# Mobile manipulator on Mecanum wheels

**Who needs it and why**
- Builders of rail cars, aircraft sections and large weldments. Their workpieces are too big to bring to a robot, so the robot has to drive to them.
- The product is a six-axis robot arm for 360 kg on a battery-driven platform with Mecanum wheels. It drives to a station, stops, works and drives on.

**What it must do**
- Handle 360 kg at the tool flange, tool included.
- Reach 1.4 m beyond the middle of each end and each flank, measured level to the wrist centre at a height of 2 m.
- Drive at 0.8 m/s forwards, backwards and sideways.
- Start work within 5 s of stopping.
- Run for 5 hours at a mean 6 kW.

**Limits**
- Platform at most 3.7 m long and 2.9 m wide over everything.
- At most 3.3 m high with the arm folded for driving.
- At most 7.5 t without payload.
- Smooth concrete indoors, with steps of up to 10 mm.
- Fitters service it on site and stand on top: 150 kg anywhere they can step.

**Must fit**
- Tools: ISO 9409-1-200-6-M12, with a pitch circle of 200 mm and a pilot of 125 mm.
- Charging docks: 96 V.
- Safety: ISO 10218-1 for the arm, ISO 3691-4 for the vehicle.

**Volume, cost, maker**
- 12 a year, built to order.
- Build cost: €320,000 each.
- The maker is a mid-sized machine builder with machining, grinding, gear cutting, sheet metal, welding and painting. Foundries, forges, moulders, extruders, spring makers and heat treaters are within reach, as are the usual drive and control suppliers.

# The design

## What 360 kg at full reach asks for

The arm's first axis, J1, stands in the middle of the platform. The shoulder lies 350 mm ahead of it, the lower arm is 1,100 mm long, and the wrist centre is 1,860 mm forward of the elbow and 200 mm above it. With the lower arm 76° forward, the level reach is 350 + 1,067 + 1,871 = 3,288 mm. The furthest fitting at the front, the main switch's handle, is 1,693 mm from the axis, so 1.59 m is left beyond it.

Moving the arm 400 mm forward would help at the front. At the rear, the bumper is 1,585 mm from the middle, and only 1.30 m would remain where 1.4 is asked. The arm stays central and turns ±180°.

## Standing on its wheels

The worst pose is straight ahead, because the wheelbase of 1,640 mm is shorter than the track of 2,100. Platform and arm base, about 4.8 t without ballast, hold down with 4,800 × 9.81 × 0.82 = 38.6 kN m about the front wheel line. The payload takes 360 × 9.81 × 2.77 = 9.8 kN m of that. With the rest of the arm counted, I estimate that 27 kN m remain. That is too little if the power fails at full stretch: the brakes then stop the arm with about 28, and the far wheels would lift a few millimetres.

Two steel plates of 650 × 830 × 60 mm, 508 kg together, therefore lie on the middle floor under the batteries, centred on J1. They add 508 × 9.81 × 0.82 = 4.1 kN m. That makes 31, and leaves 20 during a controlled stop.

Jacks would widen the base, but they add cost, and their stroke takes part of the 5 s allowed at every stop. In a controlled stop the platform holds without them, so the machine works on its wheels, and the controller limits flange and elbow to 2 m/s and 2.5 m/s².

## Wheels that stay on the floor

On rigid axles, a 10 mm step would unload a wheel, and a Mecanum platform steers by all four. Each wheel therefore slides ±15 mm on two profile rails of size 55, against two stacks of disc springs. They give 2 × 9.2 = 18.4 kN in the middle of the travel. The mean wheel load with payload is (6,900 + 360) × 9.81 / 4 = 17.8 kN, of which the springs carry 15.6, as the wheel and its drive weigh 2.2. At 0.67 kN/mm the platform therefore rides about 4 mm high, which leaves a wheel 11 mm to drop and 19 to rise. A hydraulic damper between carrier and frame locks when its valve loses current. It holds 35 kN. I estimate 29 kN on one wheel under the stretched arm, and about 43 if the power then fails. The springs and the wheel's own weight take 17.8 of that, which leaves about 25 for the damper.

A wheel is 445 mm across, with eight rollers at 45°. Polyurethane 25 mm thick at the crown is cured onto steel cores, which run on needle bearings on 25 mm hardened shafts. Tapered roller bearings carry the axle.

Each wheel has a 1.5 kW geared servo giving 300 N m at 43 rpm. That is 1.0 m/s, and 4 × 300 / 0.2225 = 5.4 kN of push, 8% of the loaded weight.

## A frame from cut plate

A single 50 mm plate over the whole platform would weigh 3.1 × 2.4 × 0.05 × 7,850 = 2.9 t before anything stiffened it. Instead, two hollow sections of 120 × 200 × 8 run lengthways through four 12 mm bulkheads. Only the arm's seat is 50 mm thick.

If the power fails at full stretch, I estimate that the arm tips on its seat with 56 kN m, 28 from weight and 28 from braking. From this each beam sees 56 / 4 = 14 kN m, or less than 60 MPa.

At 12 a year nothing here deserves a die. Plates are cut by laser, plasma or flame according to thickness, and welded in a fixture. The pads' seats are milled after welding, so that distortion does not reach the arm. Skins are 2 mm sheet, laser cut, and bent or rolled where needed. The deck is 5 mm tread plate, with ledges along the arm's seat under the side decks' inner edges.

## Holding the shoulder up

At full stretch the shoulder, J2, is loaded with an estimated 22.8 kN m. A 12 kW motor of 58 N m through 300:1 gives 17.4 before losses. A larger motor and reducer for this one axis would work against the cost aim, so two nested coil springs help instead.

They pull a rod on a 200 mm crank. Together they have 241 N/mm, and with the arm right forward they are 255 mm shorter than free: 61 kN, or 12.3 kN m. The worst net load, about 14.3 kN m, comes some 30° forward, where the crank has less leverage. The axis is rated at 15.3, only 7% above this estimate, so the load must be worked out again with weighed parts. If it holds, J1, J2 and J3 can share one motor type.

## A light wrist

With the forearm level, the payload loads the elbow, J3, with 360 × 9.81 × 2.16 = 7.6 kN m. Wrist and forearm bring the total to an estimated 12.1, against 12.5 rated. Putting the 13.5 kg motors of J5 and J6 at the wrist would add 27 × 9.81 × 1.87 = 495 N m, more than is left. All three wrist motors sit behind the elbow and drive through nested shafts in the forearm.

J4 and J5 are rated at 2,000 N m. The payload, 300 mm from the wrist centre, asks for 1,060. J6 has 1,100 N m, enough for the full payload 0.31 m off its axis.

J1 carries no weight in torque. Turning about 8,500 kg m² at 0.7 rad/s² takes 5.9 kN m, within its 12.25 peak.

## Castings for the arm, bought parts for precision

Turret, lower arm, elbow, forearm and wrist are hollow shapes with thick bosses. Welded, each would need many formed walls and a stress relief. Sand casting in ductile iron needs one pattern set each and leaves seats, faces and holes to machine. The base is grey iron.

Reducers with their own main bearings, servos, rails, bearings and all controls but a small relay board are bought. Spur gears are hobbed in 16MnCr5 and case-hardened, and those of the wrist axes have ground flanks. The mitre gears come from a gear cutter.

## Power and cables

Five hours at 6 kW is 30 kWh. Two 96 V, 200 Ah packs hold 38.4 kWh and sit behind the side doors. An inverter feeds the 380 V arm controller. For the safety standards, laser scanners on two opposite corners, safety edges and stop buttons act on a two-channel safety controller.

Two trunk cables reach a plug box on the arm's base. The harness rises through J1's 88 mm bore, climbs inside the lower arm and crosses the elbow in a 56 mm hose.

## Building and servicing it

The frame is welded, machined and painted. Wheel modules bolt under their shelves with four M20 screws each, and their locking dampers are then set on from above. The arm controller, drives and inverter go in next, then the ballast plates, with four M8 screws each, and the batteries over them. The arm is built on a stand and craned onto four ground pads, where eight M24 screws hold it. Skins and deck follow, and last the deck cabinet with the navigation and safety controls. Doors, hatches and screwed deck plates give access later. Before the arm controller can come out, one battery and the ballast plate under it must, so each plate has two threads for lifting eyes.

## Check against the brief

- **Payload, 360 kg:** to be tested. By estimate J2 has about 1.0 kN m to spare and J3 0.4 with the load's centre at the flange face, and each 100 mm further out costs either axis 0.35. Both margins must be confirmed from the weighed parts before release.
- **Reach, 1.4 m:** met, 1.59 m at the front, the worst of the four.
- **Speed, 0.8 m/s:** met, 1.0 m/s ahead and sideways. Diagonally it falls to 0.7.
- **Start within 5 s:** to be tested.
- **Five hours at 6 kW:** met for 6 kW drawn from the packs, 78% of their rated energy.
- **Platform size:** met, 3.28 × 2.56 m over switch handle and bumpers.
- **Folded height:** met, about 2.94 m at the hose clamp.
- **Mass, 7.5 t:** 6.9 t by estimate, 0.5 of it ballast; to be tested on a scale.
- **Steps of 10 mm:** to be tested. The suspension lets a wheel rise 19 mm and drop 11, but the climb itself is not worked out.
- **Fitter on top:** to be tested. I expect the side decks to sag about 4 mm.
- **Tool flange and 96 V:** met in pitch circle, threads, pilot and voltage.
- **Safety standards:** not met until the power cut is passed and J1's limit is proven; the rest is to be tested.
- **Cost:** not costed, so €320,000 isn't shown; parts and hours must be priced before release. The balancer, the shared motor type, the cut-plate frame and the bought reducers serve it.

There are four weak spots, and I accept only the third. If the power fails at full stretch, the brakes stop the arm with about 28 kN m against the 31 that hold the platform with its ballast. Both are estimates and only 3 kN m apart, so the power cut must be tested with full load. J1's end stop absorbs 600 J, so it relies on the controller's limit of 15°/s near the ends. That limit runs as a two-channel safety function of the arm controller, which also cuts the motor's torque at the end of the swing. It must be proven with full load at full stretch, where the arm brings 8,500 × 0.26² / 2 = 290 J to the stop. The arm reaches its full axis speeds only when drawn in. The tyres are highly loaded and remain wearing parts.

One need is missed: the model that follows still has the tyres for a platform without ballast. They are sized for 18.5 kN on a wheel, and the ballast makes that 19.7. Their squash and heat at that load have to be worked out, and so has their squash at the 29 kN under the stretched arm. No machine is released until that is done, the power cut is passed and J1's limit is proven.

design.py (build123d, millimetres) builds the pieces and their assembly, and ends with product, the parts list, where each made piece names the folder of its shop programs. Its other words: bodies: what moves as one, the first standing still; joins: how the copies of a body hold; joints: a tree, each at 0 in the pose drawn; stops: copies that meet at the end of a range; loops: pins that close a linkage; couples: gears, screws, belts and cables; followers: pushed along until they touch; rolls: how it runs on the floor; springs: their two ends; cables: drawn only; order: each copy with the way it comes from, and how far; show: about six seconds of the product at work; along: threaded on before the wire is fixed; yearly: how many are made in a year; spec: the ratings, loads, sizes and flows of such a product; drives: what moves each axis; tools: tool points with their payload; tolerances: datums, sizes and fits that matter, by piece. Part 1 of 7:

FILE: design.py
"""Mecanum wheel mobile manipulator: a 360 kg six-axis arm on an omnidirectional platform. The front is toward -Y."""
import math
from collections import namedtuple
from contextlib import contextmanager
from functools import cache

from build123d import *


# Platform
SIDE, FRONT, REAR, DECK = 1200, -1595, 1505, 900
CORNER, SKIN, DECK_T, RETURN = 100, 2, 5, 35
EDGE_BREAK = 0.4  # on cut edges that a hand meets
SKIN_LOW, SKIN_TOP = 250, 898
CREASE, SLOPE = 630, 25  # the control panel leans back from this height
NICHE_Z, NICHE_T = (392, 567), 2
DOOR_Y, DOOR_FOOT, DOOR_TOP, DOOR_KNEE, SEAM = 637, 560, 688, 410, 1
ARCH_TOP, ARCH_Y, ARCH_KNEE, HINGE_GAP = 450, (1000, 1100), 335, 4
REAR_SEAM, REAR_PANEL_X = 1375, 900
SILL_LOW, SILL_T, SILL_W, SKIRT_BACK = 105, 40, 130, 60
SKIRT_CORNER, SCANNER_CORNER, SKIRT_FOOT = 30, 120, 36
SCANNER_IN = 40  # its axis stands outside both skirts, so that it looks along the end and the flank
HINGE_Y, BOLT_Z, CATCH_AT, CATCH_HALF, PULL_Z = 540, 568, (554, 455), 26, 320
STOP_X, BUTTON_X, BUTTON_UP, SCREEN_UP = 1000, (330, 480, 630, 780), 226, 178
REAR_STOP_Z = 800  # a stop button at each rear corner, within reach from the end and the flank
GAUGE_AT, CAMERA_AT, SWITCH_AT = (-803, 503), (0, 533), (835, 440)
CABINET, CABINET_AT, LID_H = (490, 860, 240), (-885, 945), 20
HATCH_X, HATCH_Y, HANDLE_Y = (30, 770), (-1312, -608), -1085

# Frame
BULKHEAD_Y, BULKHEAD_T, BULKHEAD_X = (505, 1135), 12, 1153
FLOOR_T, KEEL_X, RAIL, RAIL_WALL = 8, 440, 45, 6
BEAM_X, BEAM, BEAM_WALL, END_RAIL_Y = 300, (120, 200), 8, (-1443, REAR - SKIN - RAIL / 2)
SEAT, SEAT_T, SHELF_T, SHELF_X = (900, 990), 50, 20, (660, 920)
POST, FRONT_POST_Y, CROSS_RAIL_Y, SEAM_SCREW, SKIN_SCREW_Z = 60, -1410, (-1300, -620, 620), 15, (872.5, 750, 510, 330)
BATTERY, BATTERY_X, RUNNER_Y, RUNNER, RUNNER_WALL, TRAY_T = (640, 860, 380), 800, 455, (60, 140), 8, 4
FAN_AT, CHARGER_AT = (560, 600), (0, 400)

# Wheels; along the axle, 0 is the middle of the wheel and outward is positive
WHEEL_R, TRACK, WHEELBASE = 222.5, 2100, 1640
ROLLERS, ROLLER_AT, ROLLER_HALF, ROLLER_CORE, ROLLER_SHAFT = 8, 172.5, 120, 25, 25
THRUST_T, THRUST_D, SHROUD, ROLLER_PLAY, ROLLER_SCREW_SEAT = 4, 42, 10.5, 0.2, 144  # the core's rim holds the thrust bearing and, outside it, the seal
PLATE_R, PLATE_Z, PLATE_BORE, PLATE_BOLT_R = 214, (68, 120), 160, 102
GROOVE_DEEP, GROOVE_APEX, GROOVE_END = 42, 53, 154  # the floor of a roller's groove, the depth at which its flanks would meet, and its start
AXLE_BOLT_R, HOUSING_BOLT_R, GEAR_MOTOR_BOLT_R = 48, 88, 82.5
CARRIER_Z, UPRIGHT_Z, GUIDE_X, SPRING_AT, WHEEL_TRAVEL = (-168, -138), (-263, -233), 150, (255, -215), 15
BLOCK_SEAT, RAIL_SEAT, LOCK_Z, LOCK_EAR_UP = -166, -236, -200, 110
TOP_PLATE, TOP_PLATE_UP, EAR_UP = (605, 230, 30), 200, 20

# Arm
SHOULDER = Vector(0, -350, 1770)
LOWER_ARM, ELBOW_RISE, FOREARM, HAND = 1100, 200, 1860, 300
LEAN, DROOP, WRIST_BEND = 47.5, 4.5, 75.5
STOCK, SPIGOT_PLAY = 4, 0.06  # left on castings for machining; off the radius of a large spigot
PAD, PAD_AT, PAD_T, PAD_SINK = 230, (245, 255), 29, 4
BASE_LOW, BASE_FOOT, BASE_TOP, BASE_BOLTS = DECK - PAD_SINK + PAD_T, 965, 1120, ((285, 225), (230, 305))
RING_Z, RING_R, RING_BOLT_R, RING_BOLTS, SCALLOP_TOP = (1273, 1352), 315, 297, 24, 1330
CHEEK_X, BARREL_X, BARREL_R, BOSS_R = (-410, -330), (55, 230), 246, 98
FORK_X, FORK_R, ELBOW_X, ELBOW_R = (-250, -190, -34, 40), 198, (-400, -250), 185
TRUNNION, TRUNNION_HALF, TRUNNION_BOLT_R, CRANK = Vector(-112, 575, 1650), 215, 42, 200
BALANCER_R, BALANCER_Z, ROD_D = 178, (-235, 305), 50
TUBE_Y, TUBE_R, BELL_Y, TUBE_BOLT_R, BELL_BOLT_R = (-310, -1290), (118, 100), -1478, 133, 78
GEAR_CASE_Y, GEAR_CASE_R, WRIST_MOTOR_ANGLE = (145, 212), 96, 70  # the angle is about the idlers
YOKE_X, YOKE_R, SIDE_X, SIDE_R, YOKE_FACE = (-148, -72), 150, (110, 135, 175), 88, 200
NECK_R, HUB_X, SIDE_BOLT_R = 58, (-66, 105), 80.5
TOOL_R, TOOL_BOLT_R, TOOL_PILOT = 120, 100, 125  # ISO 9409-1-200-6-M12

# Gears
PINION, CENTRE_GEAR, SHOULDER_GEAR = (2, 20), (2, 151), (2, 25)  # module, teeth
MOTOR_GEAR, IDLER_GEAR, WRIST_GEAR, SIDE_GEAR = (2.5, 30), (2.5, 27), (2.5, 60), (2.5, 27)
J4_SPLINE, J5_SPLINE, J6_SPLINE = (1.5, 37), (1.5, 24), (1, 17)
LARGE_BEVEL, SMALL_BEVEL = (3, 24), (2.5, 18)
BACKLASH, TIGHT, SHRUNK = 0.15, 0.008, 0.03  # of teeth; on the radius, the interference of a bearing ring, and of a pin that goes in frozen
J1_MOTOR_AT = PINION[0] * (PINION[1] + CENTRE_GEAR[1]) / 2
J2_MOTOR_DROP = PINION[0] * (PINION[1] + SHOULDER_GEAR[1]) / 2
IDLER_AT, MOTOR_CENTRES = ((math.prod(gear) + math.prod(IDLER_GEAR)) / 2 for gear in (WRIST_GEAR, MOTOR_GEAR))
SIDE_CENTRES, STUD_SHANK = math.prod(SIDE_GEAR) + math.prod(IDLER_GEAR), (18, 20)

# Servo motors: flange, its thickness, body, length, pilot, bolt radius, thread, shaft, shaft length
Motor = namedtuple("Motor", "flange flange_t body length pilot bolt_r thread shaft shaft_l")
MAIN_MOTOR = Motor(190, 20, 188, 305, 130, 110, 12, 35, 62)
WRIST_MOTOR = Motor(130, 14, 122, 205, 110, 75, 8, 22, 58)

# Cycloidal reducers, from the output face at 0: output diameter, its bolts (radius, count, thread), body diameter,
# flange diameter, where the flange starts and ends, its bolts, bore for the input, pilot on the output
Reducer = namedtuple("Reducer", "output out_bolts body flange start end case_bolts bore pilot")
J1_REDUCER = Reducer(420, (165, 20, 16), 524, 540, 65, RING_Z[0] + 4 - BASE_TOP, (246, 24, 16), 130, 0)
J2_REDUCER = Reducer(396, (155, 20, 16), 416, 472, 120, 165, (222, 24, 16), 40, 100)
J3_REDUCER = Reducer(410, (150, 32, 12), 430, 486, 75, 120, (229, 24, 12), 56, 100)
J4_REDUCER = Reducer(236, (100, 16, 12), 250, 310, 19, 82, (141, 16, 10), 76, 110)
J5_REDUCER = Reducer(206, (68, 12, 12), 230, 296, 82, 102, (133, 16, 10), 25, 90)
J6_REDUCER = Reducer(180, (75, 12, 12), 194, 244, 10, 50, (110, 12, 10), 20, 80)
RATIOS = {"J1": 25, "J2": 240, "J3": 255, "J4": 85, "J5": 85, "J6": 100}  # of the reducers alone

X, Y, Z = Vector(1, 0, 0), Vector(0, 1, 0), Vector(0, 0, 1)
PITCH = {3: 0.5, 4: 0.7, 5: 0.8, 6: 1, 8: 1.25, 10: 1.5, 12: 1.75, 14: 2, 16: 2, 20: 2.5, 24: 3}
CLEAR = {3: 3.4, 4: 4.5, 5: 5.5, 6: 6.6, 8: 9, 10: 11, 12: 13.5, 14: 15.5, 16: 17.5, 20: 22, 24: 25}
COUNTERSUNK_HEAD = 2.24  # ISO 10642, in thread diameters
ADD, CUT = Mode.ADD, Mode.SUBTRACT


# ---------------------------------------------------------------- sketches and features

def polar(r, angle):
    return r * math.cos(math.radians(angle)), r * math.sin(math.radians(angle))


def at(origin, normal=Z):
    """The plane through a point, square to a direction."""
    normal = Vector(normal).normalized()
    return Plane(Vector(origin), x_dir=Y if abs(normal.X) > 0.999 else X - normal * normal.X, z_dir=normal)


def outline(points):
    """A closed sketch through (u, v) corners; a third number rounds the corner, or chamfers it if negative."""
    corners, runs = [Vector(p[0], p[1]) for p in points], []
    for k, (point, corner) in enumerate(zip(points, corners)):
        size = point[2] if len(point) > 2 else 0
        back, on = (corners[k - 1] - corner).normalized(), (corners[(k + 1) % len(corners)] - corner).normalized()
        half = math.radians(back.get_angle(on)) / 2
        leg = size / math.tan(half) if size > 0 else -size
        crown = [corner + (back + on).normalized() * (size / math.sin(half) - size)] if size > 0 else []
        runs.append([corner + back * leg, *crown, corner + on * leg])
    edges = []
    for run, following in zip(runs, runs[1:] + runs[:1]):
        if (run[0] - run[-1]).length > 1e-6:
            edges.append(Edge.make_three_point_arc(*run) if len(run) == 3 else Edge.make_line(*run))
        if (run[-1] - following[0]).length > 1e-6:
            edges.append(Edge.make_line(run[-1], following[0]))
    return Face(Wire(edges))


def oblong(u0, u1, v0, v1, r=0):
    return outline([(u0, v0, r), (u1, v0, r), (u1, v1, r), (u0, v1, r)])


def disc(d, u=0, v=0):
    return Face(Wire.make_circle(d / 2, Plane((u, v, 0))))


def hexagon(flats):
    return outline([polar(flats / math.sqrt(3), 60 * k) for k in range(6)])


def belt(circles, r=None):
    """The outline that a belt draws round (u, v, radius) circles, listed anticlockwise; it runs inside those of negative radius."""
    circles, runs, edges = [(Vector(c[0], c[1]), r or c[2]) for c in circles], [], []
    for (a, ra), (b, rb) in zip(circles, circles[1:] + circles[:1]):
        way, lean = (b - a).normalized(), (ra - rb) / (b - a).length
        outward = way * lean + way.cross(Z) * math.sqrt(1 - lean * lean)
        runs.append((a + outward * ra, b + outward * rb))
    for (centre, radius), before, run in zip(circles, runs[-1:] + runs, runs):
        edges += [Edge.make_tangent_arc(before[1], before[1] - before[0], run[0]), Edge.make_line(*run)]
    return Face(Wire(edges))


def strip(points, t, r=None):
    """The section of bent sheet: the points are one face, the metal lies to their left. A third number is a bend's inside radius."""
    corners = [Vector(p[0], p[1]) for p in points]
    lefts = [Z.cross((b - a).normalized()) for a, b in zip(corners, corners[1:])]
    near, far = [], []
    for k, corner in enumerate(corners):
        before, after = lefts[max(k - 1, 0)], lefts[min(k, len(lefts) - 1)]
        other = corner + (before + after) * (t / (1 + before.dot(after)))
        inside, turn = points[k][2] if len(points[k]) > 2 else r or t, before.cross(after).Z
        radii = (0, 0) if abs(turn) < 1e-9 else (inside + t, inside) if turn > 0 else (inside, inside + t)
        near.append((corner.X, corner.Y, radii[0]))
        far.append((other.X, other.Y, radii[1]))
    return outline(near + far[::-1])


def teeth(gear, backlash=BACKLASH, addendum=1.0, dedendum=1.25):
    """An involute gear of 20 degrees, with a tooth on +U."""
    module, count = gear
    pitch_r = module * count / 2
    base, tip, root = pitch_r * math.cos(math.radians(20)), pitch_r + addendum * module, pitch_r - dedendum * module
    roll = lambda r: math.tan(a := math.acos(min(base / r, 1))) - a
    half = lambda r: math.degrees((math.pi * module / 2 - backlash) / (2 * pitch_r) + roll(pitch_r) - roll(r))
    foot, edges = max(root, base), []
    for k in range(count):
        spot = lambda r, side, tooth=k: Vector(*polar(r, 360 * tooth / count + side * half(r)))
        for side in (-1, 1):
            edges.append(Edge.make_three_point_arc(*(spot(r, side) for r in (foot, (3 * foot + 2 * tip) / 5, tip))))
            if foot > root:
                edges.append(Edge.make_line(spot(root, side), spot(foot, side)))
        edges += [Edge.make_line(spot(tip, -1), spot(tip, 1)), Edge.make_line(spot(root, 1), spot(root, -1, k + 1))]
    return Face(Wire(edges))


def slab(sketch, start, end, plane=Plane.XY, mode=ADD):
    """Extrudes a sketch between two heights above a plane."""
    extrude(plane.offset(start) * sketch, amount=end - start, dir=plane.z_dir, mode=mode)


def spin(profile, plane=Plane.XY, mode=ADD):
    """Revolves (radius, height) corners about a plane's normal."""
    revolve(plane * (Plane.XZ * outline(profile)), Axis(plane.origin, plane.z_dir), mode=mode)


def blend(sections, plane=Plane.XY, mode=ADD, ruled=False):
    """Lofts through (height, sketch) pairs above a plane."""
    loft([plane.offset(height) * sketch for height, sketch in sections], ruled=ruled, mode=mode)


def ring_of(centre, out, r, count):
    """Points on a bolt circle, half a pitch off the plane's axes."""
    return [at(centre, out).from_local_coords(polar(r, 360 * (k + 0.5) / count)) for k in range(count)]


def grid(us, vs, plane=Plane.XY):
    return [plane.from_local_coords((u, v)) for u in us for v in vs]


def both(value):
    return -value, value


# What is machined: the kind of cut, its mouths, the way out of the metal, diameter and depth
Cut = namedtuple("Cut", "kind points out d depth lead", defaults=[0])


def drilled(points, out, d, depth):
    return Cut("drill", [Vector(p) for p in points], out, d, depth)


def countersunk(points, out, m, depth):
    return Cut("drill", [Vector(p) for p in points], out, CLEAR[m], depth, (COUNTERSUNK_HEAD * m - CLEAR[m]) / 2)


def sunk(points, out, d, depth):
    return Cut("sink", [Vector(p) for p in points], out, d, depth)


def tapped(points, out, m, depth, through=False):
    return Cut("tap through" if through else "tap", [Vector(p) for p in points], out, m, depth)


def reamed(points, out, d, depth, to_floor=False):
    return Cut("ream to floor" if to_floor else "ream", [Vector(p) for p in points], out, d, depth)


def zero_hole(point, out):
    """Each axis has one in both its links. At the axis' zero they lie in one plane with it, and take the pins of a mastering gauge."""
    return reamed([point], out, 8, 9, to_floor=True)


def seat(mouth, out, d, depth, lead=0):
    """A milled round seat, with a lead-in chamfer if one is given."""
    return Cut("seat", [Vector(mouth)], out, d, depth, lead)


def faced(centre, out, d, stock=STOCK + 4):
    """A face that is milled flat over a circle."""
    return Cut("face", [Vector(centre) + out * stock], out, d, stock)


def cutter(cut):
    r, deep = cut.d / 2, -cut.depth
    profile = [(0, 0), (r + cut.lead, 0), *([(r, -cut.lead)] if cut.lead else []), (r, deep)]
    if cut.kind == "tap":
        core, deep = r - PITCH[cut.d] / 2, deep - 2 * PITCH[cut.d]
        profile += [(core, -cut.depth), (core, deep)]
    if cut.kind == "ream":
        core, deep = r - 0.2, deep - 2
        profile += [(core, -cut.depth), (core, deep)]
    return Solid.revolve(Plane.XZ * outline(profile + [(0, deep)]), 360, Axis.Z)


def machine(cuts):
    """Takes the cuts out of the part in hand."""
    for cut in cuts:
        tool = cutter(cut)
        add([tool.moved(at(point, cut.out).location) for point in cut.points], mode=CUT)


def turned(profile, cuts=()):
    with BuildPart() as piece:
        spin(profile)
        machine(cuts)
    return piece.part


def plate(sketch, t, cuts=()):
    with BuildPart() as piece:
        slab(sketch, 0, t)
        machine(cuts)
    return piece.part


def relieved(sketch, t, pockets, start, end, cuts=()):
    """A plate with flat seats milled between two heights."""
    with BuildPart() as piece:
        slab(sketch, 0, t)
        for pocket in pockets:
            slab(pocket, start, end, mode=CUT)
        machine(cuts)
    return piece.part


def box_tube(w, h, wall, start, end, cuts=()):
    """Hollow section along Z."""
    with BuildPart() as piece:
        slab(oblong(*both(w / 2), *both(h / 2), 2 * wall), start, end)
        slab(oblong(*both(w / 2 - wall), *both(h / 2 - wall), wall), start, end, mode=CUT)
        machine(cuts)
    return piece.part


def machined(casting, cuts):
    with BuildPart() as piece:
        add(casting)
        machine(cuts)
    return piece.part


def cut_edges(part, out):
    """The square edges round the largest face that looks this way, and round the faces that carry it on through bends. Round holes lie under heads and bezels."""
    faces, edges, beside = [max((face for face in part.faces() if face.normal_at().dot(out) > 0.999), key=lambda face: face.area)], [], {}
    for face in part.faces():
        for edge in face.edges():
            beside.setdefault(edge, []).append(face)
    for face in faces:
        for edge, other in [(edge, other) for edge in face.edges() for other in beside[edge] if other not in faces and not edge.is_closed]:
            if face.normal_at(edge @ 0.5).dot(other.normal_at(edge @ 0.5)) > 0.999:
                faces += [other] * (other not in faces)
            elif other.geom_type != GeomType.BSPLINE:
                edges.append(edge)
    return edges


def deburred(blank, *outs):
    """Breaks the cut edges on the sides that look these ways."""
    with BuildPart() as piece:
        add(blank)
        chamfer([edge for out in outs for edge in cut_edges(piece.part, out)], EDGE_BREAK)
    return piece.part


# ---------------------------------------------------------------- platform: frame

RAIL_X, RAIL_TOP, FLOOR_TOP = SIDE - SKIN - RAIL / 2, DECK - DECK_T, SILL_LOW + FLOOR_T
RAIL_LOW, SILL_TOP = RAIL_TOP - RAIL, SILL_LOW + SILL_T
RAIL_Z, BEAM_Z = RAIL_LOW + RAIL / 2, RAIL_LOW - BEAM[1] / 2
BAY, WELL = BULKHEAD_Y[0] - BULKHEAD_T / 2, BULKHEAD_Y[1] - BULKHEAD_Y[0] - BULKHEAD_T
SILL_END, SKIRT_X = BULKHEAD_Y[1] + BULKHEAD_T / 2, SIDE - SKIRT_BACK
SIDE_RAIL_Y = (END_RAIL_Y[0] + RAIL / 2, REAR - CORNER)
DECK_SCREW_X, DECK_SCREW_Y, HATCH_SCREW_X = (-1000, -500, 500, 1000), (-1250, -560, -400, 400, 560, 1300), (70, 730)
BASE_BOLT_POINTS = [(sx * x, sy * y) for x, y in BASE_BOLTS for sx in both(1) for sy in both(1)]
SEAM_Y = [FRONT_POST_Y + SEAM_SCREW, *[y + s for y in (*both(DOOR_Y), REAR_SEAM) for s in both(SEAM_SCREW)]]


def holes_in(sketch, points, d):
    return sketch - [disc(d, *tuple(p)[:2]) for p in points]


BULKHEAD_CUTS = [tapped([(x, RAIL_TOP, BULKHEAD_T / 2) for x in DECK_SCREW_X], Y, 6, 12)]


BEAM_PLAY = 3  # a side; the beams drop into open notches


def make_bulkhead():
    half = [(SKIRT_X - 7, SILL_LOW), (SKIRT_X - 7, SKIN_LOW + 2), (BULKHEAD_X, SKIN_LOW + 22), (BULKHEAD_X, RAIL_TOP)]
    with BuildPart() as bulkhead:
        slab(outline(half + [(-u, v) for u, v in half[::-1]]), 0, BULKHEAD_T)
        for s in both(1):
            slab(oblong(*[s * BEAM_X + side for side in both(BEAM[0] / 2 + BEAM_PLAY)], RAIL_LOW - BEAM[1], RAIL_TOP + 20, 12), 0, BULKHEAD_T, mode=CUT)
            slab(oblong(s * 460, s * 1070, 520, 820, 60), 0, BULKHEAD_T, mode=CUT)
        slab(oblong(-330, 330, 170, 570, 60), 0, BULKHEAD_T, mode=CUT)
        machine(BULKHEAD_CUTS)
    return bulkhead.part


def make_main_beam():
    return box_tube(*BEAM, BEAM_WALL, END_RAIL_Y[0] + 8, END_RAIL_Y[1] + 18)


def rail_taps(along, out, depth=RAIL / 2):
    """M6 holes in one wall of a rail that lies along Z."""
    return tapped([out * depth + Z * z for z in along], out, 6, RAIL_WALL, through=True)


def side_rail_cuts(hand):
    return [rail_taps(SEAM_Y, X * hand), rail_taps(DECK_SCREW_Y, -Y)]


def make_left_rail():
    return box_tube(RAIL, RAIL, RAIL_WALL, *SIDE_RAIL_Y, side_rail_cuts(-1))


def make_right_rail():
    return box_tube(RAIL, RAIL, RAIL_WALL, *SIDE_RAIL_Y, side_rail_cuts(1))


REAR_SCREW_X = [0, *[x + s for x in both(REAR_PANEL_X) for s in both(SEAM_SCREW)]]
FRONT_RAIL_CUTS = [rail_taps(DECK_SCREW_X, Y)]
REAR_RAIL_CUTS = [rail_taps(DECK_SCREW_X, Y), rail_taps(REAR_SCREW_X, X)]
CROSS_RAIL_CUTS = [rail_taps([s * x for x in HATCH_SCREW_X for s in both(1)], Y)]


def make_front_rail():
    return box_tube(RAIL, RAIL, RAIL_WALL, *both(SIDE - SKIN), FRONT_RAIL_CUTS)


def make_rear_rail():
    return box_tube(RAIL, RAIL, RAIL_WALL, *both(SIDE - CORNER), REAR_RAIL_CUTS)


def make_cross_rail():
    return box_tube(RAIL, RAIL, RAIL_WALL, *both(BULKHEAD_X), CROSS_RAIL_CUTS)


def post_cuts(heights):
    return [tapped([(RAIL / 2, y, z) for y in both(SEAM_SCREW) for z in heights], X, 6, RAIL_WALL, through=True)]


DOOR_POST_CUTS, CORNER_POST_CUTS = post_cuts(SKIN_SCREW_Z[1:3]), post_cuts(SKIN_SCREW_Z[1::2])


def make_door_post():
    return box_tube(RAIL, POST, RAIL_WALL, ARCH_TOP + 10, RAIL_LOW, DOOR_POST_CUTS)


def make_corner_post():
    return box_tube(RAIL, POST, RAIL_WALL, SKIN_LOW + 20, RAIL_LOW, CORNER_POST_CUTS)


STAY, STAY_AT = (16, SIDE - SKIN - BULKHEAD_X), (BULKHEAD_Y[1], SKIN_SCREW_Z[3])  # carries the skin's screw behind a rear wheel
STAY_CUTS = [tapped([Z * STAY[1]], Z, 6, 12)]


def make_skin_stay():
    return plate(disc(STAY[0]), STAY[1], STAY_CUTS)


LEAD_HOLES, LEAD_HOLE, TRUNK_X, TRUNK_D = [(400, -100), (-130, 815)], 18, (30, 90), 26
ENTRY_AT, ENTRY, ENTRY_HOLE, ENTRY_SCREWS = Vector(sum(TRUNK_X) / 2, 895), (150, 92, 17), (112, 65), grid(both(66), both(36))  # the trunks' plugs pass the deck here
SEAT_CUTS = [tapped([(x, y, SEAT_T - PAD_SINK) for x, y in BASE_BOLT_POINTS], Z, 24, SEAT_T - PAD_SINK, through=True), drilled([(*LEAD_HOLES[0], SEAT_T)], Z, LEAD_HOLE, SEAT_T)]


def seat_outline():
    return oblong(*both(SEAT[0] / 2), *both(SEAT[1] / 2), 5) - disc(260)


def pad_seats():
    """Milled in one plane once the frame is welded."""
    return [oblong(p.X - half, p.X + half, p.Y - half, p.Y + half, 12) for p in grid(both(PAD_AT[0]), both(PAD_AT[1])) for half in [PAD / 2 + 4]]


def arm_seat_blank():
    return plate(seat_outline(), SEAT_T)


def make_arm_seat():
    with BuildPart() as arm_seat:
        add(deburred(arm_seat_blank(), Z))
        for pocket in pad_seats():
            slab(pocket, SEAT_T - PAD_SINK, SEAT_T, mode=CUT)
        machine(SEAT_CUTS)
    return arm_seat.part


LEDGE, LEDGE_L = 20, 960  # a square bar along each side of the arm seat carries the side deck's inner edge


def make_deck_ledge():
    return plate(oblong(*both(LEDGE / 2), *both(LEDGE / 2)), LEDGE_L)


PAD_CUTS = [drilled([(x - PAD_AT[0], y - PAD_AT[1], PAD_T) for x, y in BASE_BOLTS], Z, CLEAR[24], PAD_T)]


def pad_outline():
    return oblong(*both(PAD / 2), *both(PAD / 2), 6)


def make_base_pad():
    return plate(pad_outline(), PAD_T, PAD_CUTS)


MODULE_BOLTS = [(s * x, z) for x, z in ((222, -162), (272, -345)) for s in both(1)]
LOCK_SCREWS, LOCK_ROD_HOLE = grid(both(38), both(38)), 25
SHELF_CUTS = [drilled([(x, -z, SHELF_T) for x, z in MODULE_BOLTS], Z, CLEAR[20], SHELF_T), drilled([(0, -LOCK_Z, SHELF_T)], Z, LOCK_ROD_HOLE, SHELF_T),
              tapped([p + Vector(0, -LOCK_Z, SHELF_T) for p in LOCK_SCREWS], Z, 10, SHELF_T, through=True)]


def make_wheel_shelf():
    return plate(oblong(*both(WELL / 2), TRACK / 2 - SHELF_X[1], TRACK / 2 - SHELF_X[0]), SHELF_T, SHELF_CUTS)


# Boxes that stand on feet: size, thread of the four screws, places
Case = namedtuple("Case", "size thread places")
CONTROLLER = Case((640, 740, 480), 8, [(0, 0)])
WHEEL_DRIVE = Case((110, 190, 170), 6, [(x, -130) for x in (-375, -185, 185, 375)])
CONTACTOR = Case((90, 90, 110), 6, [(150, 140)])
MAIN_FUSE = Case((60, 150, 60), 6, [(320, 140)])
BRANCH_FUSES = Case((130, 150, 60), 6, [(-10, 140)])
CONVERTER = Case((200, 150, 70), 6, [(-250, 140)])
INVERTER = Case((520, 440, 335), 8, [(-110, 0)])
RESISTOR = Case((110, 420, 90), 6, [(310, 0)])
COMPUTER = Case((260, 200, 90), 5, [(0, 240)])
SAFETY = Case((200, 110, 100), 5, [(0, -10)])
RADIO_STOP = Case((90, 110, 80), 5, [(-175, -10)])
CABINET_BOXES = (COMPUTER, SAFETY, RADIO_STOP)
FOOT, FOOT_T = 30, 4


def feet(box, place=(0, 0)):
    return grid([place[0] + s * (box.size[0] / 2 - 14) for s in both(1)], [place[1] + s * (box.size[1] + FOOT) / 2 for s in both(1)])


def foot_taps(boxes, t, shift=(0, 0)):
    return [tapped([p + Vector(*shift, t) for place in box.places for p in feet(box, place)], Z, box.thread, t, through=True) for box in boxes]


FRONT_BOXES, REAR_BOXES = (WHEEL_DRIVE, CONTACTOR, MAIN_FUSE, BRANCH_FUSES, CONVERTER), (INVERTER, RESISTOR)
MIDDLE_FLOOR_CUTS, FRONT_FLOOR_CUTS, REAR_FLOOR_CUTS = (foot_taps(boxes, FLOOR_T) for boxes in ([CONTROLLER], FRONT_BOXES, REAR_BOXES))
EARTH_AT = {"Arm controller": Vector(-385, -250, FLOOR_T), "Inverter": Vector(205, -150, FLOOR_T)}  # a screw of its own for each, on bare metal
MIDDLE_FLOOR_CUTS.append(tapped([EARTH_AT["Arm controller"]], Z, 6, FLOOR_T, through=True))
BALLAST, BALLAST_SCREWS = (650, 830, 60), grid(both(280), both(370))  # a plate under each battery, between its runners
MIDDLE_FLOOR_CUTS.append(tapped([p + Vector(x, 0, FLOOR_T) for x in both(BATTERY_X) for p in BALLAST_SCREWS], Z, 8, FLOOR_T, through=True))
REAR_FLOOR_CUTS.append(tapped([EARTH_AT["Inverter"]], Z, 6, FLOOR_T, through=True))
MID_SKIRT_T = 4


def make_middle_floor():
    return plate(oblong(*both(SKIRT_X - MID_SKIRT_T), *both(BAY)), FLOOR_T, MIDDLE_FLOOR_CUTS)


def make_front_floor():
    return plate(oblong(*both(KEEL_X), *both(WELL / 2)), FLOOR_T, FRONT_FLOOR_CUTS)


def make_rear_floor():
    return plate(oblong(*both(KEEL_X), *both(WELL / 2)), FLOOR_T, REAR_FLOOR_CUTS)


LOCK_BOLT_X = both(BATTERY[0] / 2 - 60)
RUNNER_CUTS = [tapped([(0, RUNNER[1] / 2, z) for z in LOCK_BOLT_X], Y, 8, RUNNER_WALL, through=True)]


def make_battery_runner():
    return box_tube(*RUNNER, RUNNER_WALL, *both(BATTERY[0] / 2 + 15), RUNNER_CUTS)


def make_battery_tray():
    half = BATTERY[0] / 2 + 14
    with BuildPart() as tray:
        slab(strip([(-half, 40), (-half, 0), (half, 0), (half, 40)], TRAY_T), *both(RUNNER_Y + 28), Plane.XZ)
        machine([drilled(grid(LOCK_BOLT_X, both(RUNNER_Y), Plane.XY.offset(TRAY_T)), Z, CLEAR[8], TRAY_T)])
    return tray.part


BALLAST_CUTS = [drilled([p + Z * BALLAST[2] for p in BALLAST_SCREWS], Z, CLEAR[8], BALLAST[2]),
                tapped(grid([0], both(250), Plane.XY.offset(BALLAST[2])), Z, 16, 24)]  # for lifting eyes


def make_ballast_plate():
    return plate(oblong(*both(BALLAST[0] / 2), *both(BALLAST[1] / 2)), BALLAST[2], BALLAST_CUTS)


# ---------------------------------------------------------------- platform: sills, skirts and safety edges

# An end is drawn as the front: its face at y = 0, the vehicle toward +Y, the scanner on the +X corner.
END_LENGTHS = {"front": -FRONT - SILL_END, "rear": REAR - SILL_END}
SCANNER_AT, END_SKIRT_SCREWS = Vector(SIDE - SCANNER_IN, SCANNER_IN, 0), (-850, -300, 300, 850)
SCANNER_PLACE = Pos(SCANNER_AT) * Rot(0, 0, 45)  # its blind quarter faces the vehicle
SCANNER_SCREWS = grid(both(20), [0], Plane(SCANNER_PLACE))
END_EDGE, SIDE_EDGE, EDGE_SCREW_IN = 2180, 400, 35
END_EDGE_SCREWS, SIDE_EDGE_SCREWS, SIDE_EDGE_Y = (-950, -320, 320, 950), both(70), {"front": 270, "rear": 195}
SIDE_SKIRT_L = {("front", -1): 360, ("front", 1): 270, ("rear", -1): 270, ("rear", 1): 180}
SKIRT_SCREW_IN = 22


def side_skirt_middle(end, hand):
    return SKIRT_BACK + (SCANNER_CORNER if hand > 0 else SKIRT_CORNER) + 1 + SIDE_SKIRT_L[end, hand] / 2


def skirt_screws(end):
    beside = [(hand * (SKIRT_X - SKIRT_SCREW_IN), side_skirt_middle(end, hand) + s * (SIDE_SKIRT_L[end, hand] / 2 - 40)) for hand in both(1) for s in both(1)]
    return [Vector(x, y, SILL_T) for x, y in beside + [(x, SKIRT_BACK + SKIRT_SCREW_IN) for x in END_SKIRT_SCREWS]]


def edge_screws(end):
    return [Vector(x, EDGE_SCREW_IN) for x in END_EDGE_SCREWS] + grid(both(SIDE - EDGE_SCREW_IN), [SIDE_EDGE_Y[end] + y for y in SIDE_EDGE_SCREWS])


def sill_cuts(end):
    return [tapped(skirt_screws(end), Z, 6, 12), tapped(edge_screws(end), -Z, 8, 16), drilled([p + Z * SILL_T for p in SCANNER_SCREWS], Z, CLEAR[6], SILL_T)]


def sill(end):
    length, inner = END_LENGTHS[end], SIDE - SILL_W
    return plate(outline([(-SIDE, length), (-SIDE, 0, CORNER), (SIDE, 0, CORNER), (SIDE, length), (inner, length), (inner, SILL_W, 120), (-inner, SILL_W, 120), (-inner, length)]), SILL_T, sill_cuts(end))


def make_front_sill():
    return deburred(sill("front"), *both(Z))


def make_rear_sill():
    return deburred(sill("rear"), *both(Z))


# Two knees carry each sill: they lead a bump into the keel's floor, and hang on the main beams. A gusset ties each leg to the bulkhead.
KNEE_T, KNEE_W, KNEE_LAP, KNEE_TOP = 12, 110, 25, BEAM_Z + 30 - SILL_LOW
KNEE_X, SILL_GUSSET_X, SILL_GUSSET = BEAM_X + (BEAM[0] + KNEE_T) / 2, SIDE - SILL_W + 14, (200, 690, 8)


def sill_knee(end):
    back, toe = END_LENGTHS[end], SILL_W - KNEE_LAP
    return plate(outline([(SILL_W, 0), (back, 0), (back, KNEE_TOP), (back - KNEE_W, KNEE_TOP, 10), (back - KNEE_W, 220, 80), (toe, 80, 10), (toe, SILL_T), (SILL_W, SILL_T)]), KNEE_T)


def make_front_knee():
    return sill_knee("front")


def make_rear_knee():
    return sill_knee("rear")


def make_sill_gusset():
    foot, height, t = SILL_GUSSET
    return plate(outline([(0, 0, -12), (0, height), (-30, height, 10), (-foot, 25, 10), (-foot, 0)]), t)


def middle_skirt_blank():
    return plate(oblong(*both(DOOR_FOOT - 5), SILL_LOW, SKIN_LOW), MID_SKIRT_T)


def make_middle_skirt():
    return deburred(middle_skirt_blank(), *both(Z))


def skirt_section():
    return strip([(0, SKIN_LOW - SILL_TOP), (0, 0), (SKIRT_FOOT, 0)], SKIN)


def make_end_skirt():
    foot = END_SKIRT_SCREWS[-1] + 80
    with BuildPart() as skirt:
        slab(strip([(-SKIRT_X + 1, SKIRT_CORNER - 1), (SKIRT_CORNER - SKIRT_X, 0), (SKIRT_X - SCANNER_CORNER, 0), (SKIRT_X - 1, SCANNER_CORNER - 1)], SKIN), 0, SKIN_LOW - SILL_TOP)
        slab(oblong(*both(foot + 3), -1, 7), -SKIN, 1, Plane.XZ, CUT)
        slab(skirt_section(), *both(foot), Plane.YZ)
        machine([drilled([(x, SKIRT_SCREW_IN, SKIN) for x in END_SKIRT_SCREWS], Z, 8, SKIN)])
    return skirt.part


def side_skirt(length):
    with BuildPart() as skirt:
        slab(skirt_section(), *both(length / 2), Plane.YZ)
        machine([drilled([(x, SKIRT_SCREW_IN, SKIN) for x in both(length / 2 - 40)], Z, 8, SKIN)])
    return skirt.part


def make_long_skirt():
    return side_skirt(SIDE_SKIRT_L["front", -1])


def make_side_skirt():
    return side_skirt(SIDE_SKIRT_L["front", 1])


def make_short_skirt():
    return side_skirt(SIDE_SKIRT_L["rear", 1])


def safety_edge(length, screws):
    with BuildPart() as edge:
        slab(outline([(0, 0), (0, 43), (-22, 43, 10), (-80, 24, 8), (-80, 3, 6), (-30, 0)]), *both(length / 2), Plane.YZ)
        for x in screws:
            slab(holes_in(oblong(x - 28, x + 28, -28, EDGE_SCREW_IN + 20), [(x, EDGE_SCREW_IN)], 10), -8, 0)
    return edge.part


def make_end_safety_edge():
    return safety_edge(END_EDGE, END_EDGE_SCREWS)


def make_side_safety_edge():
    return safety_edge(SIDE_EDGE, SIDE_EDGE_SCREWS)


# ---------------------------------------------------------------- platform: skins and deck

# Units that sit on a panel: face, its height, what passes through the cut-out, its depth, and the M4 screws from behind
Unit = namedtuple("Unit", "face high neck deep screws")
SCREEN = Unit((214, 150), 8, (176, 112), 34, grid(both(98), both(66)))
GAUGE = Unit((190, 62), 7, (140, 40), 28, grid(both(84), both(20)))
CAMERA = Unit((85, 85), 7, (50, 50), 45, grid(both(34), both(34)))
MAIN_SWITCH = Unit((140, 156), 9, (96, 110), 95, grid(both(60), both(66)))
CHARGER = Unit((300, 120), 18, (220, 50), 30, grid(both(135), both(45)))
DOOR_PULL = Unit((110, 72), 7, (76, 44), 18, grid(both(47), [0]))
DOOR_CATCH = Unit((26, 46), 12, None, 0, grid([0], both(12)))
DOOR_STUD = Unit((24, 24), 12, None, 0, grid([0], both(6)))
DOOR_BOLT = Unit((84, 28), 20, None, 0, grid((8, 32), [0]))
BEACON = Unit((48, 48), 10, None, 0, grid(both(16), [0]))
HANDLE = Unit((130, 44), 6, None, 0, grid(both(54), [0]))
FAN, FAN_BOLTS = 172, grid(both(72), both(72))
BUTTON_HOLE = 22.3  # IEC 60947-5-1 panel hole


def cut_out(sketch, unit, u, v):
    sketch = holes_in(sketch, [p + Vector(u, v) for p in unit.screws], CLEAR[4] if unit is not HANDLE else 5)
    return sketch - oblong(u - unit.neck[0] / 2 - 1, u + unit.neck[0] / 2 + 1, v - unit.neck[1] / 2 - 1, v + unit.neck[1] / 2 + 1, 2) if unit.neck else sketch


FACE = Plane((0, FRONT, 0), x_dir=X, z_dir=-Y)
CONSOLE = Plane((0, FRONT, CREASE), x_dir=X, z_dir=(0, *polar(1, 180 - SLOPE)))
CONSOLE_L = (SKIN_TOP - CREASE) / math.cos(math.radians(SLOPE))
FACE_UNITS = [(GAUGE, GAUGE_AT), (CAMERA, CAMERA_AT), (MAIN_SWITCH, SWITCH_AT)]
CORNER_AT = Vector(SIDE - CORNER, FRONT + CORNER)


def front_panel():
    flat, rise = SIDE - CORNER, CORNER / math.sin(math.radians(SLOPE))
    face, console = oblong(*both(flat), SKIN_LOW, CREASE - 20), oblong(*both(flat), 8, CONSOLE_L) + oblong(*both(SIDE), rise, CONSOLE_L)
    for s in both(1):
        console += Face(Wire(Edge.make_ellipse(CORNER, rise, Plane((s * flat, rise, 0))))) & oblong(s * flat, s * (SIDE + 1), 8, rise)
    for unit, place in FACE_UNITS:
        face = cut_out(face, unit, *place)
    console = holes_in(cut_out(console, SCREEN, 0, SCREEN_UP), [(x, BUTTON_UP) for x in (*both(STOP_X), *BUTTON_X)], BUTTON_HOLE)
    knee = CONSOLE.from_local_coords((0, 8))
    with BuildPart() as panel:
        slab(face, -SKIN, 0, FACE)
        slab(strip([(knee.Y, knee.Z), (FRONT, CREASE), (FRONT, CREASE - 20)], SKIN), *both(flat), Plane.YZ)
        slab(console, -SKIN, 0, CONSOLE)
    return panel.part


def make_front_panel():
    return deburred(front_panel(), -Y)


STIFFENER_T = 4


def make_front_stiffener():  # an angle behind the panel's lower edge
    with BuildPart() as angle:
        slab(outline([(0, 0), (RETURN, 0), (RETURN, STIFFENER_T), (STIFFENER_T, STIFFENER_T), (STIFFENER_T, RETURN), (0, RETURN)]), *both(SIDE - CORNER - 20))
    return angle.part


def under_console(back):
    """How high a skin may rise under the control panel, so far behind the front."""
    return CREASE + (back * math.cos(math.radians(SLOPE)) - SKIN) / math.sin(math.radians(SLOPE))


def arch(way):
    """Corners of a skin round its wheel, from the door outward."""
    return [(way * (DOOR_Y + SEAM), ARCH_TOP), (way * ARCH_Y[0], ARCH_TOP), (way * ARCH_Y[1], ARCH_KNEE), (way * ARCH_Y[1], SKIN_LOW)]


def skin_screws(y):
    """Heights of the screws in the row at y."""
    return SKIN_SCREW_Z[:2] if abs(y) < DOOR_Y else SKIN_SCREW_Z[:3] if abs(y) < ARCH_Y[0] else (*SKIN_SCREW_Z[:2], SKIN_SCREW_Z[3])


def with_screw_holes(sketch, y0, y1):
    return holes_in(sketch, [(y, z) for y in SEAM_Y if y0 < y < y1 for z in skin_screws(y)], 7.5)


BOLT_Y, NICHE_ANGLE = DOOR_Y + 48, 86


def corner_skin():
    start = CORNER_AT.Y
    top = start + (SKIN_TOP - under_console(CORNER)) * math.tan(math.radians(SLOPE))
    flank = outline([*arch(-1), (start, SKIN_LOW), (start, under_console(CORNER)), (top, SKIN_TOP), (-DOOR_Y - SEAM, SKIN_TOP)])
    flank = holes_in(with_screw_holes(flank, FRONT, -DOOR_Y), [(-BOLT_Y - p.X, BOLT_Z) for p in DOOR_BOLT.screws], CLEAR[4])
    radial = lambda angle: Plane(CORNER_AT, x_dir=polar(1, angle - 90), z_dir=polar(1, angle - 180))
    with BuildPart() as skin:
        revolve(radial(0) * oblong(CORNER - SKIN, CORNER, SKIN_LOW, SKIN_TOP), Axis(CORNER_AT, Z), 90)
        loft([radial(a) * oblong(CORNER - 8, CORNER + 6, under_console(CORNER - polar(CORNER, a)[0]), DECK + 50) for a in range(-6, 100, 6)], mode=CUT)
        revolve(radial(-2) * oblong(CORNER - 8, CORNER + 6, *NICHE_Z), Axis(CORNER_AT, Z), NICHE_ANGLE + 2, mode=CUT)
        slab(flank, SIDE - SKIN, SIDE, Plane.YZ)
    return skin.part


def mirrored(part):
    with BuildPart() as piece:
        add(part)
        mirror(about=Plane.YZ, mode=Mode.REPLACE)
    return piece.part


def make_right_corner_skin():
    return deburred(corner_skin(), X)


def make_left_corner_skin():
    return mirrored(make_right_corner_skin())


# A niche is drawn about the corner's centre, opening toward +X.
NICHE_MID, NICHE_R = polar(CORNER - SKIN, NICHE_ANGLE / 2)
NICHE_LIP, NICHE_BACK = NICHE_MID - 1.9, NICHE_MID - 6


def make_niche_wall():
    half = lambda r: belt([(NICHE_BACK, 0), (2 * CORNER, 0)], r) & oblong(-CORNER, NICHE_LIP, *both(CORNER))
    with BuildPart() as wall:
        slab(half(NICHE_R + NICHE_T) - half(NICHE_R), *NICHE_Z)
    return wall.part


def make_niche_plate():
    lens = disc(2 * (NICHE_R + NICHE_T + 2), NICHE_BACK) & disc(2 * (CORNER - SKIN))
    return plate(holes_in(lens, [(NICHE_MID - 12, 0), *[(NICHE_MID - 12, p.X) for p in BEACON.screws]], CLEAR[4]), NICHE_T)


HINGE_SCREWS = [(y + s * 30, DOOR_TOP + 22) for y in both(HINGE_Y) for s in (-1, 0, 1)]


def stiffened(sketch, *edges):
    """A flat skin with returns on its inside, each as the height of its edge, the way out of the skin, and half its length"""
    with BuildPart() as skin:
        slab(sketch, 0, SKIN)
        for v, way, half in edges:
            slab(oblong(*both(half + 3), v - way * 7, v + way), 0, SKIN, mode=CUT)
            slab(strip([(v - way * 12, SKIN), (v, SKIN), (v, -RETURN)][::-way], SKIN), *both(half), Plane.YZ)
    return skin.part


def upper_skin_blank():
    low = DOOR_TOP + HINGE_GAP
    return stiffened(holes_in(with_screw_holes(oblong(*both(DOOR_Y - SEAM), low, SKIN_TOP), -DOOR_Y, DOOR_Y), HINGE_SCREWS, CLEAR[6]), (low, -1, HINGE_Y - 60))


def make_upper_skin():
    return deburred(upper_skin_blank(), Z)


def door_blank():
    edge, top = DOOR_Y - 2 * SEAM, DOOR_TOP - HINGE_GAP
    door = outline([(-DOOR_FOOT, SKIN_LOW + 4, 3), (DOOR_FOOT, SKIN_LOW + 4, 3), (edge, DOOR_KNEE), (edge, top), (-edge, top), (-edge, DOOR_KNEE)])
    for unit, place in ((DOOR_PULL, (0, PULL_Z)), *[(unit, (u + s, CATCH_AT[1])) for u in both(CATCH_AT[0]) for unit, s in zip((DOOR_STUD, DOOR_CATCH), both(CATCH_HALF))]):
        door = cut_out(door, unit, *place)
    return stiffened(door, (SKIN_LOW + 4, -1, DOOR_FOOT - 20), (top, 1, HINGE_Y - 60))


def make_door():
    return deburred(door_blank(), Z)


def rear_side_skin_blank():
    skin = outline([*arch(1), (REAR_SEAM - SEAM, SKIN_LOW), (REAR_SEAM - SEAM, SKIN_TOP), (DOOR_Y + SEAM, SKIN_TOP)])
    return plate(holes_in(with_screw_holes(holes_in(skin, [STAY_AT], 7.5), DOOR_Y, REAR_SEAM), [(BOLT_Y + p.X, BOLT_Z) for p in DOOR_BOLT.screws], CLEAR[4]), SKIN)


def make_rear_side_skin():
    return deburred(rear_side_skin_blank(), *both(Z))


def rear_corner_blank():
    with BuildPart() as corner:
        slab(strip([(SIDE, REAR_SEAM + SEAM), (SIDE, REAR, CORNER - SKIN), (REAR_PANEL_X + SEAM, REAR)], SKIN), SKIN_LOW, SKIN_TOP)
        machine([drilled([(SIDE, REAR_SEAM + SEAM_SCREW, z) for z in skin_screws(REAR)], X, 7.5, SKIN), drilled([(REAR_PANEL_X + SEAM_SCREW, REAR, z) for z in skin_screws(REAR)], Y, 7.5, SKIN),
                 drilled([(STOP_X, REAR, REAR_STOP_Z)], Y, BUTTON_HOLE, SKIN)])
    return corner.part


def make_right_rear_corner():
    return deburred(rear_corner_blank(), X)


def make_left_rear_corner():
    return mirrored(make_right_rear_corner())

REAR_PANEL_SCREWS = [(0, SKIN_SCREW_Z[0]), *[(x, z) for x in both(REAR_PANEL_X - SEAM_SCREW) for z in skin_screws(REAR)]]


def rear_panel():
    panel = cut_out(holes_in(oblong(*both(REAR_PANEL_X - SEAM), SKIN_LOW, SKIN_TOP), REAR_PANEL_SCREWS, 7.5), CHARGER, *CHARGER_AT)
    for x in both(FAN_AT[0]):
        panel = holes_in(panel, [p + Vector(x, FAN_AT[1]) for p in FAN_BOLTS], CLEAR[4])
        panel -= [belt([(x - half, FAN_AT[1] + v), (x + half, FAN_AT[1] + v)], 3.5) for v in range(-66, 67, 12) for half in [math.sqrt(76 ** 2 - v * v)]]
    return stiffened(panel, (SKIN_LOW, -1, REAR_PANEL_X - 40))


def make_rear_panel():
    return deburred(rear_panel(), Z)


# The deck is tread plate; its raised pattern is left off
DECK_X, DECK_JOINT = SIDE - SKIN - 1, BULKHEAD_Y[0] + BULKHEAD_T / 2
FRONT_DECK_SCREWS = [*grid(DECK_SCREW_X, [END_RAIL_Y[0]]), *grid(DECK_SCREW_X[::3], [-BULKHEAD_Y[1]]), *grid(both(RAIL_X), DECK_SCREW_Y[:2])]
REAR_DECK_SCREWS = [*grid(DECK_SCREW_X, [END_RAIL_Y[1]]), *grid(DECK_SCREW_X[2:], [BULKHEAD_Y[1]]), *grid(both(RAIL_X), DECK_SCREW_Y[4:]), *grid(both(HATCH_SCREW_X[0]), CROSS_RAIL_Y[2:])]
SIDE_DECK_SCREWS = [*grid(DECK_SCREW_X[2:], both(BULKHEAD_Y[0])), *grid([RAIL_X], DECK_SCREW_Y[2:4])]
HATCH_MID, HATCH_HALF = sum(HATCH_X) / 2, (HATCH_X[1] - HATCH_X[0]) / 2
HATCH_SCREWS = grid([x - HATCH_MID for x in HATCH_SCREW_X], CROSS_RAIL_Y[:1])
HATCH_HINGES, HATCH_LEAF, LEAF_SCREWS = grid(both(HATCH_HALF - 180), HATCH_Y[1:], Plane.XY.offset(DECK_T)), (100, 52, 3), grid(both(35), [42])
HATCH_HANDLES, SIDE_HANDLES = grid(both(HATCH_HALF - 80), [HANDLE_Y]), grid([RAIL_X - 95], both(455))
CABINET_SCREWS, BOARD_AT, BOARD, BOARD_SCREWS = grid(both(200), both(385)), Vector(0, -260), (120, 80), grid(both(55), both(35))
CABINET_DUCT, DUCT_D = Vector(170, -140), 80
ANTENNAS = [Vector(box.places[0][0], CABINET[1] / 2, 62) for box in (COMPUTER, RADIO_STOP)]
CABINET_CUTS = foot_taps(CABINET_BOXES, DECK_T, CABINET_AT) + [tapped([p + Vector(*CABINET_AT, DECK_T) for p in points], Z, m, DECK_T, through=True)
                                                                    for points, m in ((CABINET_SCREWS, 5), ([p + BOARD_AT for p in BOARD_SCREWS], 3))]
CABINET_CUTS.append(tapped([p + ENTRY_AT + Z * DECK_T for p in ENTRY_SCREWS], Z, 5, DECK_T, through=True))


def deck_end(way, edge, corner):
    joint, tongue, seat_x = way * (DECK_JOINT + SEAM), way * (SEAT[1] / 2 + SEAM), SEAT[0] / 2
    return outline([(-DECK_X, joint), (-DECK_X, edge, corner), (DECK_X, edge, corner), (DECK_X, joint), (seat_x, joint), (seat_x, tongue), (-seat_x, tongue), (-seat_x, joint)])


def leaf_cuts(middles, way):
    """The screws of the hinges' leaves that point this way along Y, for hatches with these middles."""
    return [tapped([pin + X * x + p * way for x in middles for pin in HATCH_HINGES for p in LEAF_SCREWS], Z, 5, DECK_T, through=True)]


FRONT_DECK_CUTS, HATCH_CUTS = leaf_cuts(both(HATCH_MID), 1), leaf_cuts([0], -1)


def front_deck():
    deck = deck_end(-1, END_RAIL_Y[0] - RAIL / 2, 2) - [oblong(s * HATCH_X[0], s * HATCH_X[1], *HATCH_Y, 8) for s in both(1)]
    return plate(holes_in(deck, FRONT_DECK_SCREWS, 8), DECK_T, FRONT_DECK_CUTS)


def make_front_deck():
    return deburred(front_deck(), Z)


def rear_deck():
    deck = holes_in(holes_in(deck_end(1, REAR - SKIN - 1, CORNER - SKIN - 1), REAR_DECK_SCREWS, 8), [CABINET_DUCT + Vector(*CABINET_AT)], DUCT_D)
    entry = Pos(ENTRY_AT) * oblong(*both(ENTRY_HOLE[0] / 2), *both(ENTRY_HOLE[1] / 2), 3)
    return plate(holes_in(deck, LEAD_HOLES[1:], LEAD_HOLE) - entry, DECK_T, CABINET_CUTS)


def make_rear_deck():
    return deburred(rear_deck(), Z)


def with_handles(sketch, places):
    for place in places:
        sketch = cut_out(sketch, HANDLE, place.X, place.Y)
    return sketch


def side_deck_blank():
    return plate(with_handles(holes_in(oblong(SEAT[0] / 2 + SEAM, DECK_X, *both(DECK_JOINT)), SIDE_DECK_SCREWS, 8), SIDE_HANDLES), DECK_T)


def make_side_deck():
    return deburred(side_deck_blank(), Z)


def hatch_blank():
    return plate(with_handles(holes_in(oblong(*both(HATCH_HALF - 1.5), HATCH_Y[0] + 1.5, HATCH_Y[1] - 1.5, 7), HATCH_SCREWS, 8), HATCH_HANDLES), DECK_T, HATCH_CUTS)


def make_hatch():
    return deburred(hatch_blank(), Z)


def tray(w, l, h):
    """A folded box with close corners."""
    inset = 2 * SKIN
    for plane, across, along, wing in ((Plane.XZ, w, l, l / 2), (Plane.YZ, l, w, w / 2 - SKIN - 0.6)):
        slab(strip([(-across / 2, h), (-across / 2, 0), (across / 2, 0), (across / 2, h)], SKIN), *both(along / 2 - inset), plane)
        for s in both(1):
            slab(oblong(s * across / 2, s * (across / 2 - SKIN), inset + 3, h), *both(wing), plane)


LID_SCREW_Z, LID_LAP = CABINET[2] - 7, 14
LID_SCREWS = [([Vector(CABINET[0] / 2, y, LID_SCREW_Z) for y in both(300)], X), ([Vector(x, CABINET[1] / 2, LID_SCREW_Z) for x in both(150)], Y)]
CLINCH_HOLE = 5.4


def make_cabinet():
    with BuildPart() as cabinet:
        tray(*CABINET)
        machine([drilled([p + Z * SKIN for p in CABINET_SCREWS], Z, 6.5, SKIN), drilled([CABINET_DUCT + Z * SKIN], Z, DUCT_D, SKIN),
                 *[drilled(points, out, CLINCH_HOLE, SKIN) for points, out in LID_SCREWS], drilled(ANTENNAS, Y, BUTTON_HOLE, SKIN),
                 drilled([p + BOARD_AT + Z * SKIN for p in BOARD_SCREWS], Z, 3.6, SKIN),
                 drilled([p + Z * SKIN for box in CABINET_BOXES for p in feet(box, box.places[0])], Z, 7, SKIN)])
    return cabinet.part


LID_TOP, LID_PLAY = CABINET[2] - LID_LAP + LID_H + 4, 0.6  # its screws draw the lid against two sides


def make_cabinet_lid():
    with BuildPart() as lid:
        tray(CABINET[0] + 2 * (SKIN + LID_PLAY), CABINET[1] + 2 * (SKIN + LID_PLAY), LID_H + 4)
        for points, out in LID_SCREWS:
            way = Vector(out.X, -out.Y)
            machine([drilled([Vector(p.X + LID_PLAY, -p.Y - LID_PLAY, LID_TOP - p.Z) + way * SKIN for p in points], way, 5, SKIN)])
    return lid.part


# ---------------------------------------------------------------- wheels

CORE_HALF = ROLLER_HALF + 0.5
THRUST_Z = CORE_HALF - SHROUD
THRUST_COLLAR = (35, 2, 8)  # the seal's track, the flange behind the thrust bearing, length
ROLLER_SEAT = THRUST_Z + ROLLER_PLAY + THRUST_T + THRUST_COLLAR[2]
# Shoulder screws ISO 7379: shoulder, its length, thread, its length, head, its height, key. A roller's are fitted in plate and shaft, and take its load in shear.
Fitted = namedtuple("Fitted", "d length thread thread_l head head_h flats")
ROLLER_SCREW = Fitted(16, 40, 12, 18, 24, 11, 8)
Pin = namedtuple("Pin", "head head_l shank shank_l")  # DIN 6321: a relieved one clocks what a round one or a spigot centres
RING_PIN, CASE_PIN = Pin(16, 22, 12, 12), Pin(8, 10, 6, 9)
GROOVE_X = ROLLER_SEAT * math.sqrt(2) - PLATE_Z[0] - GROOVE_APEX
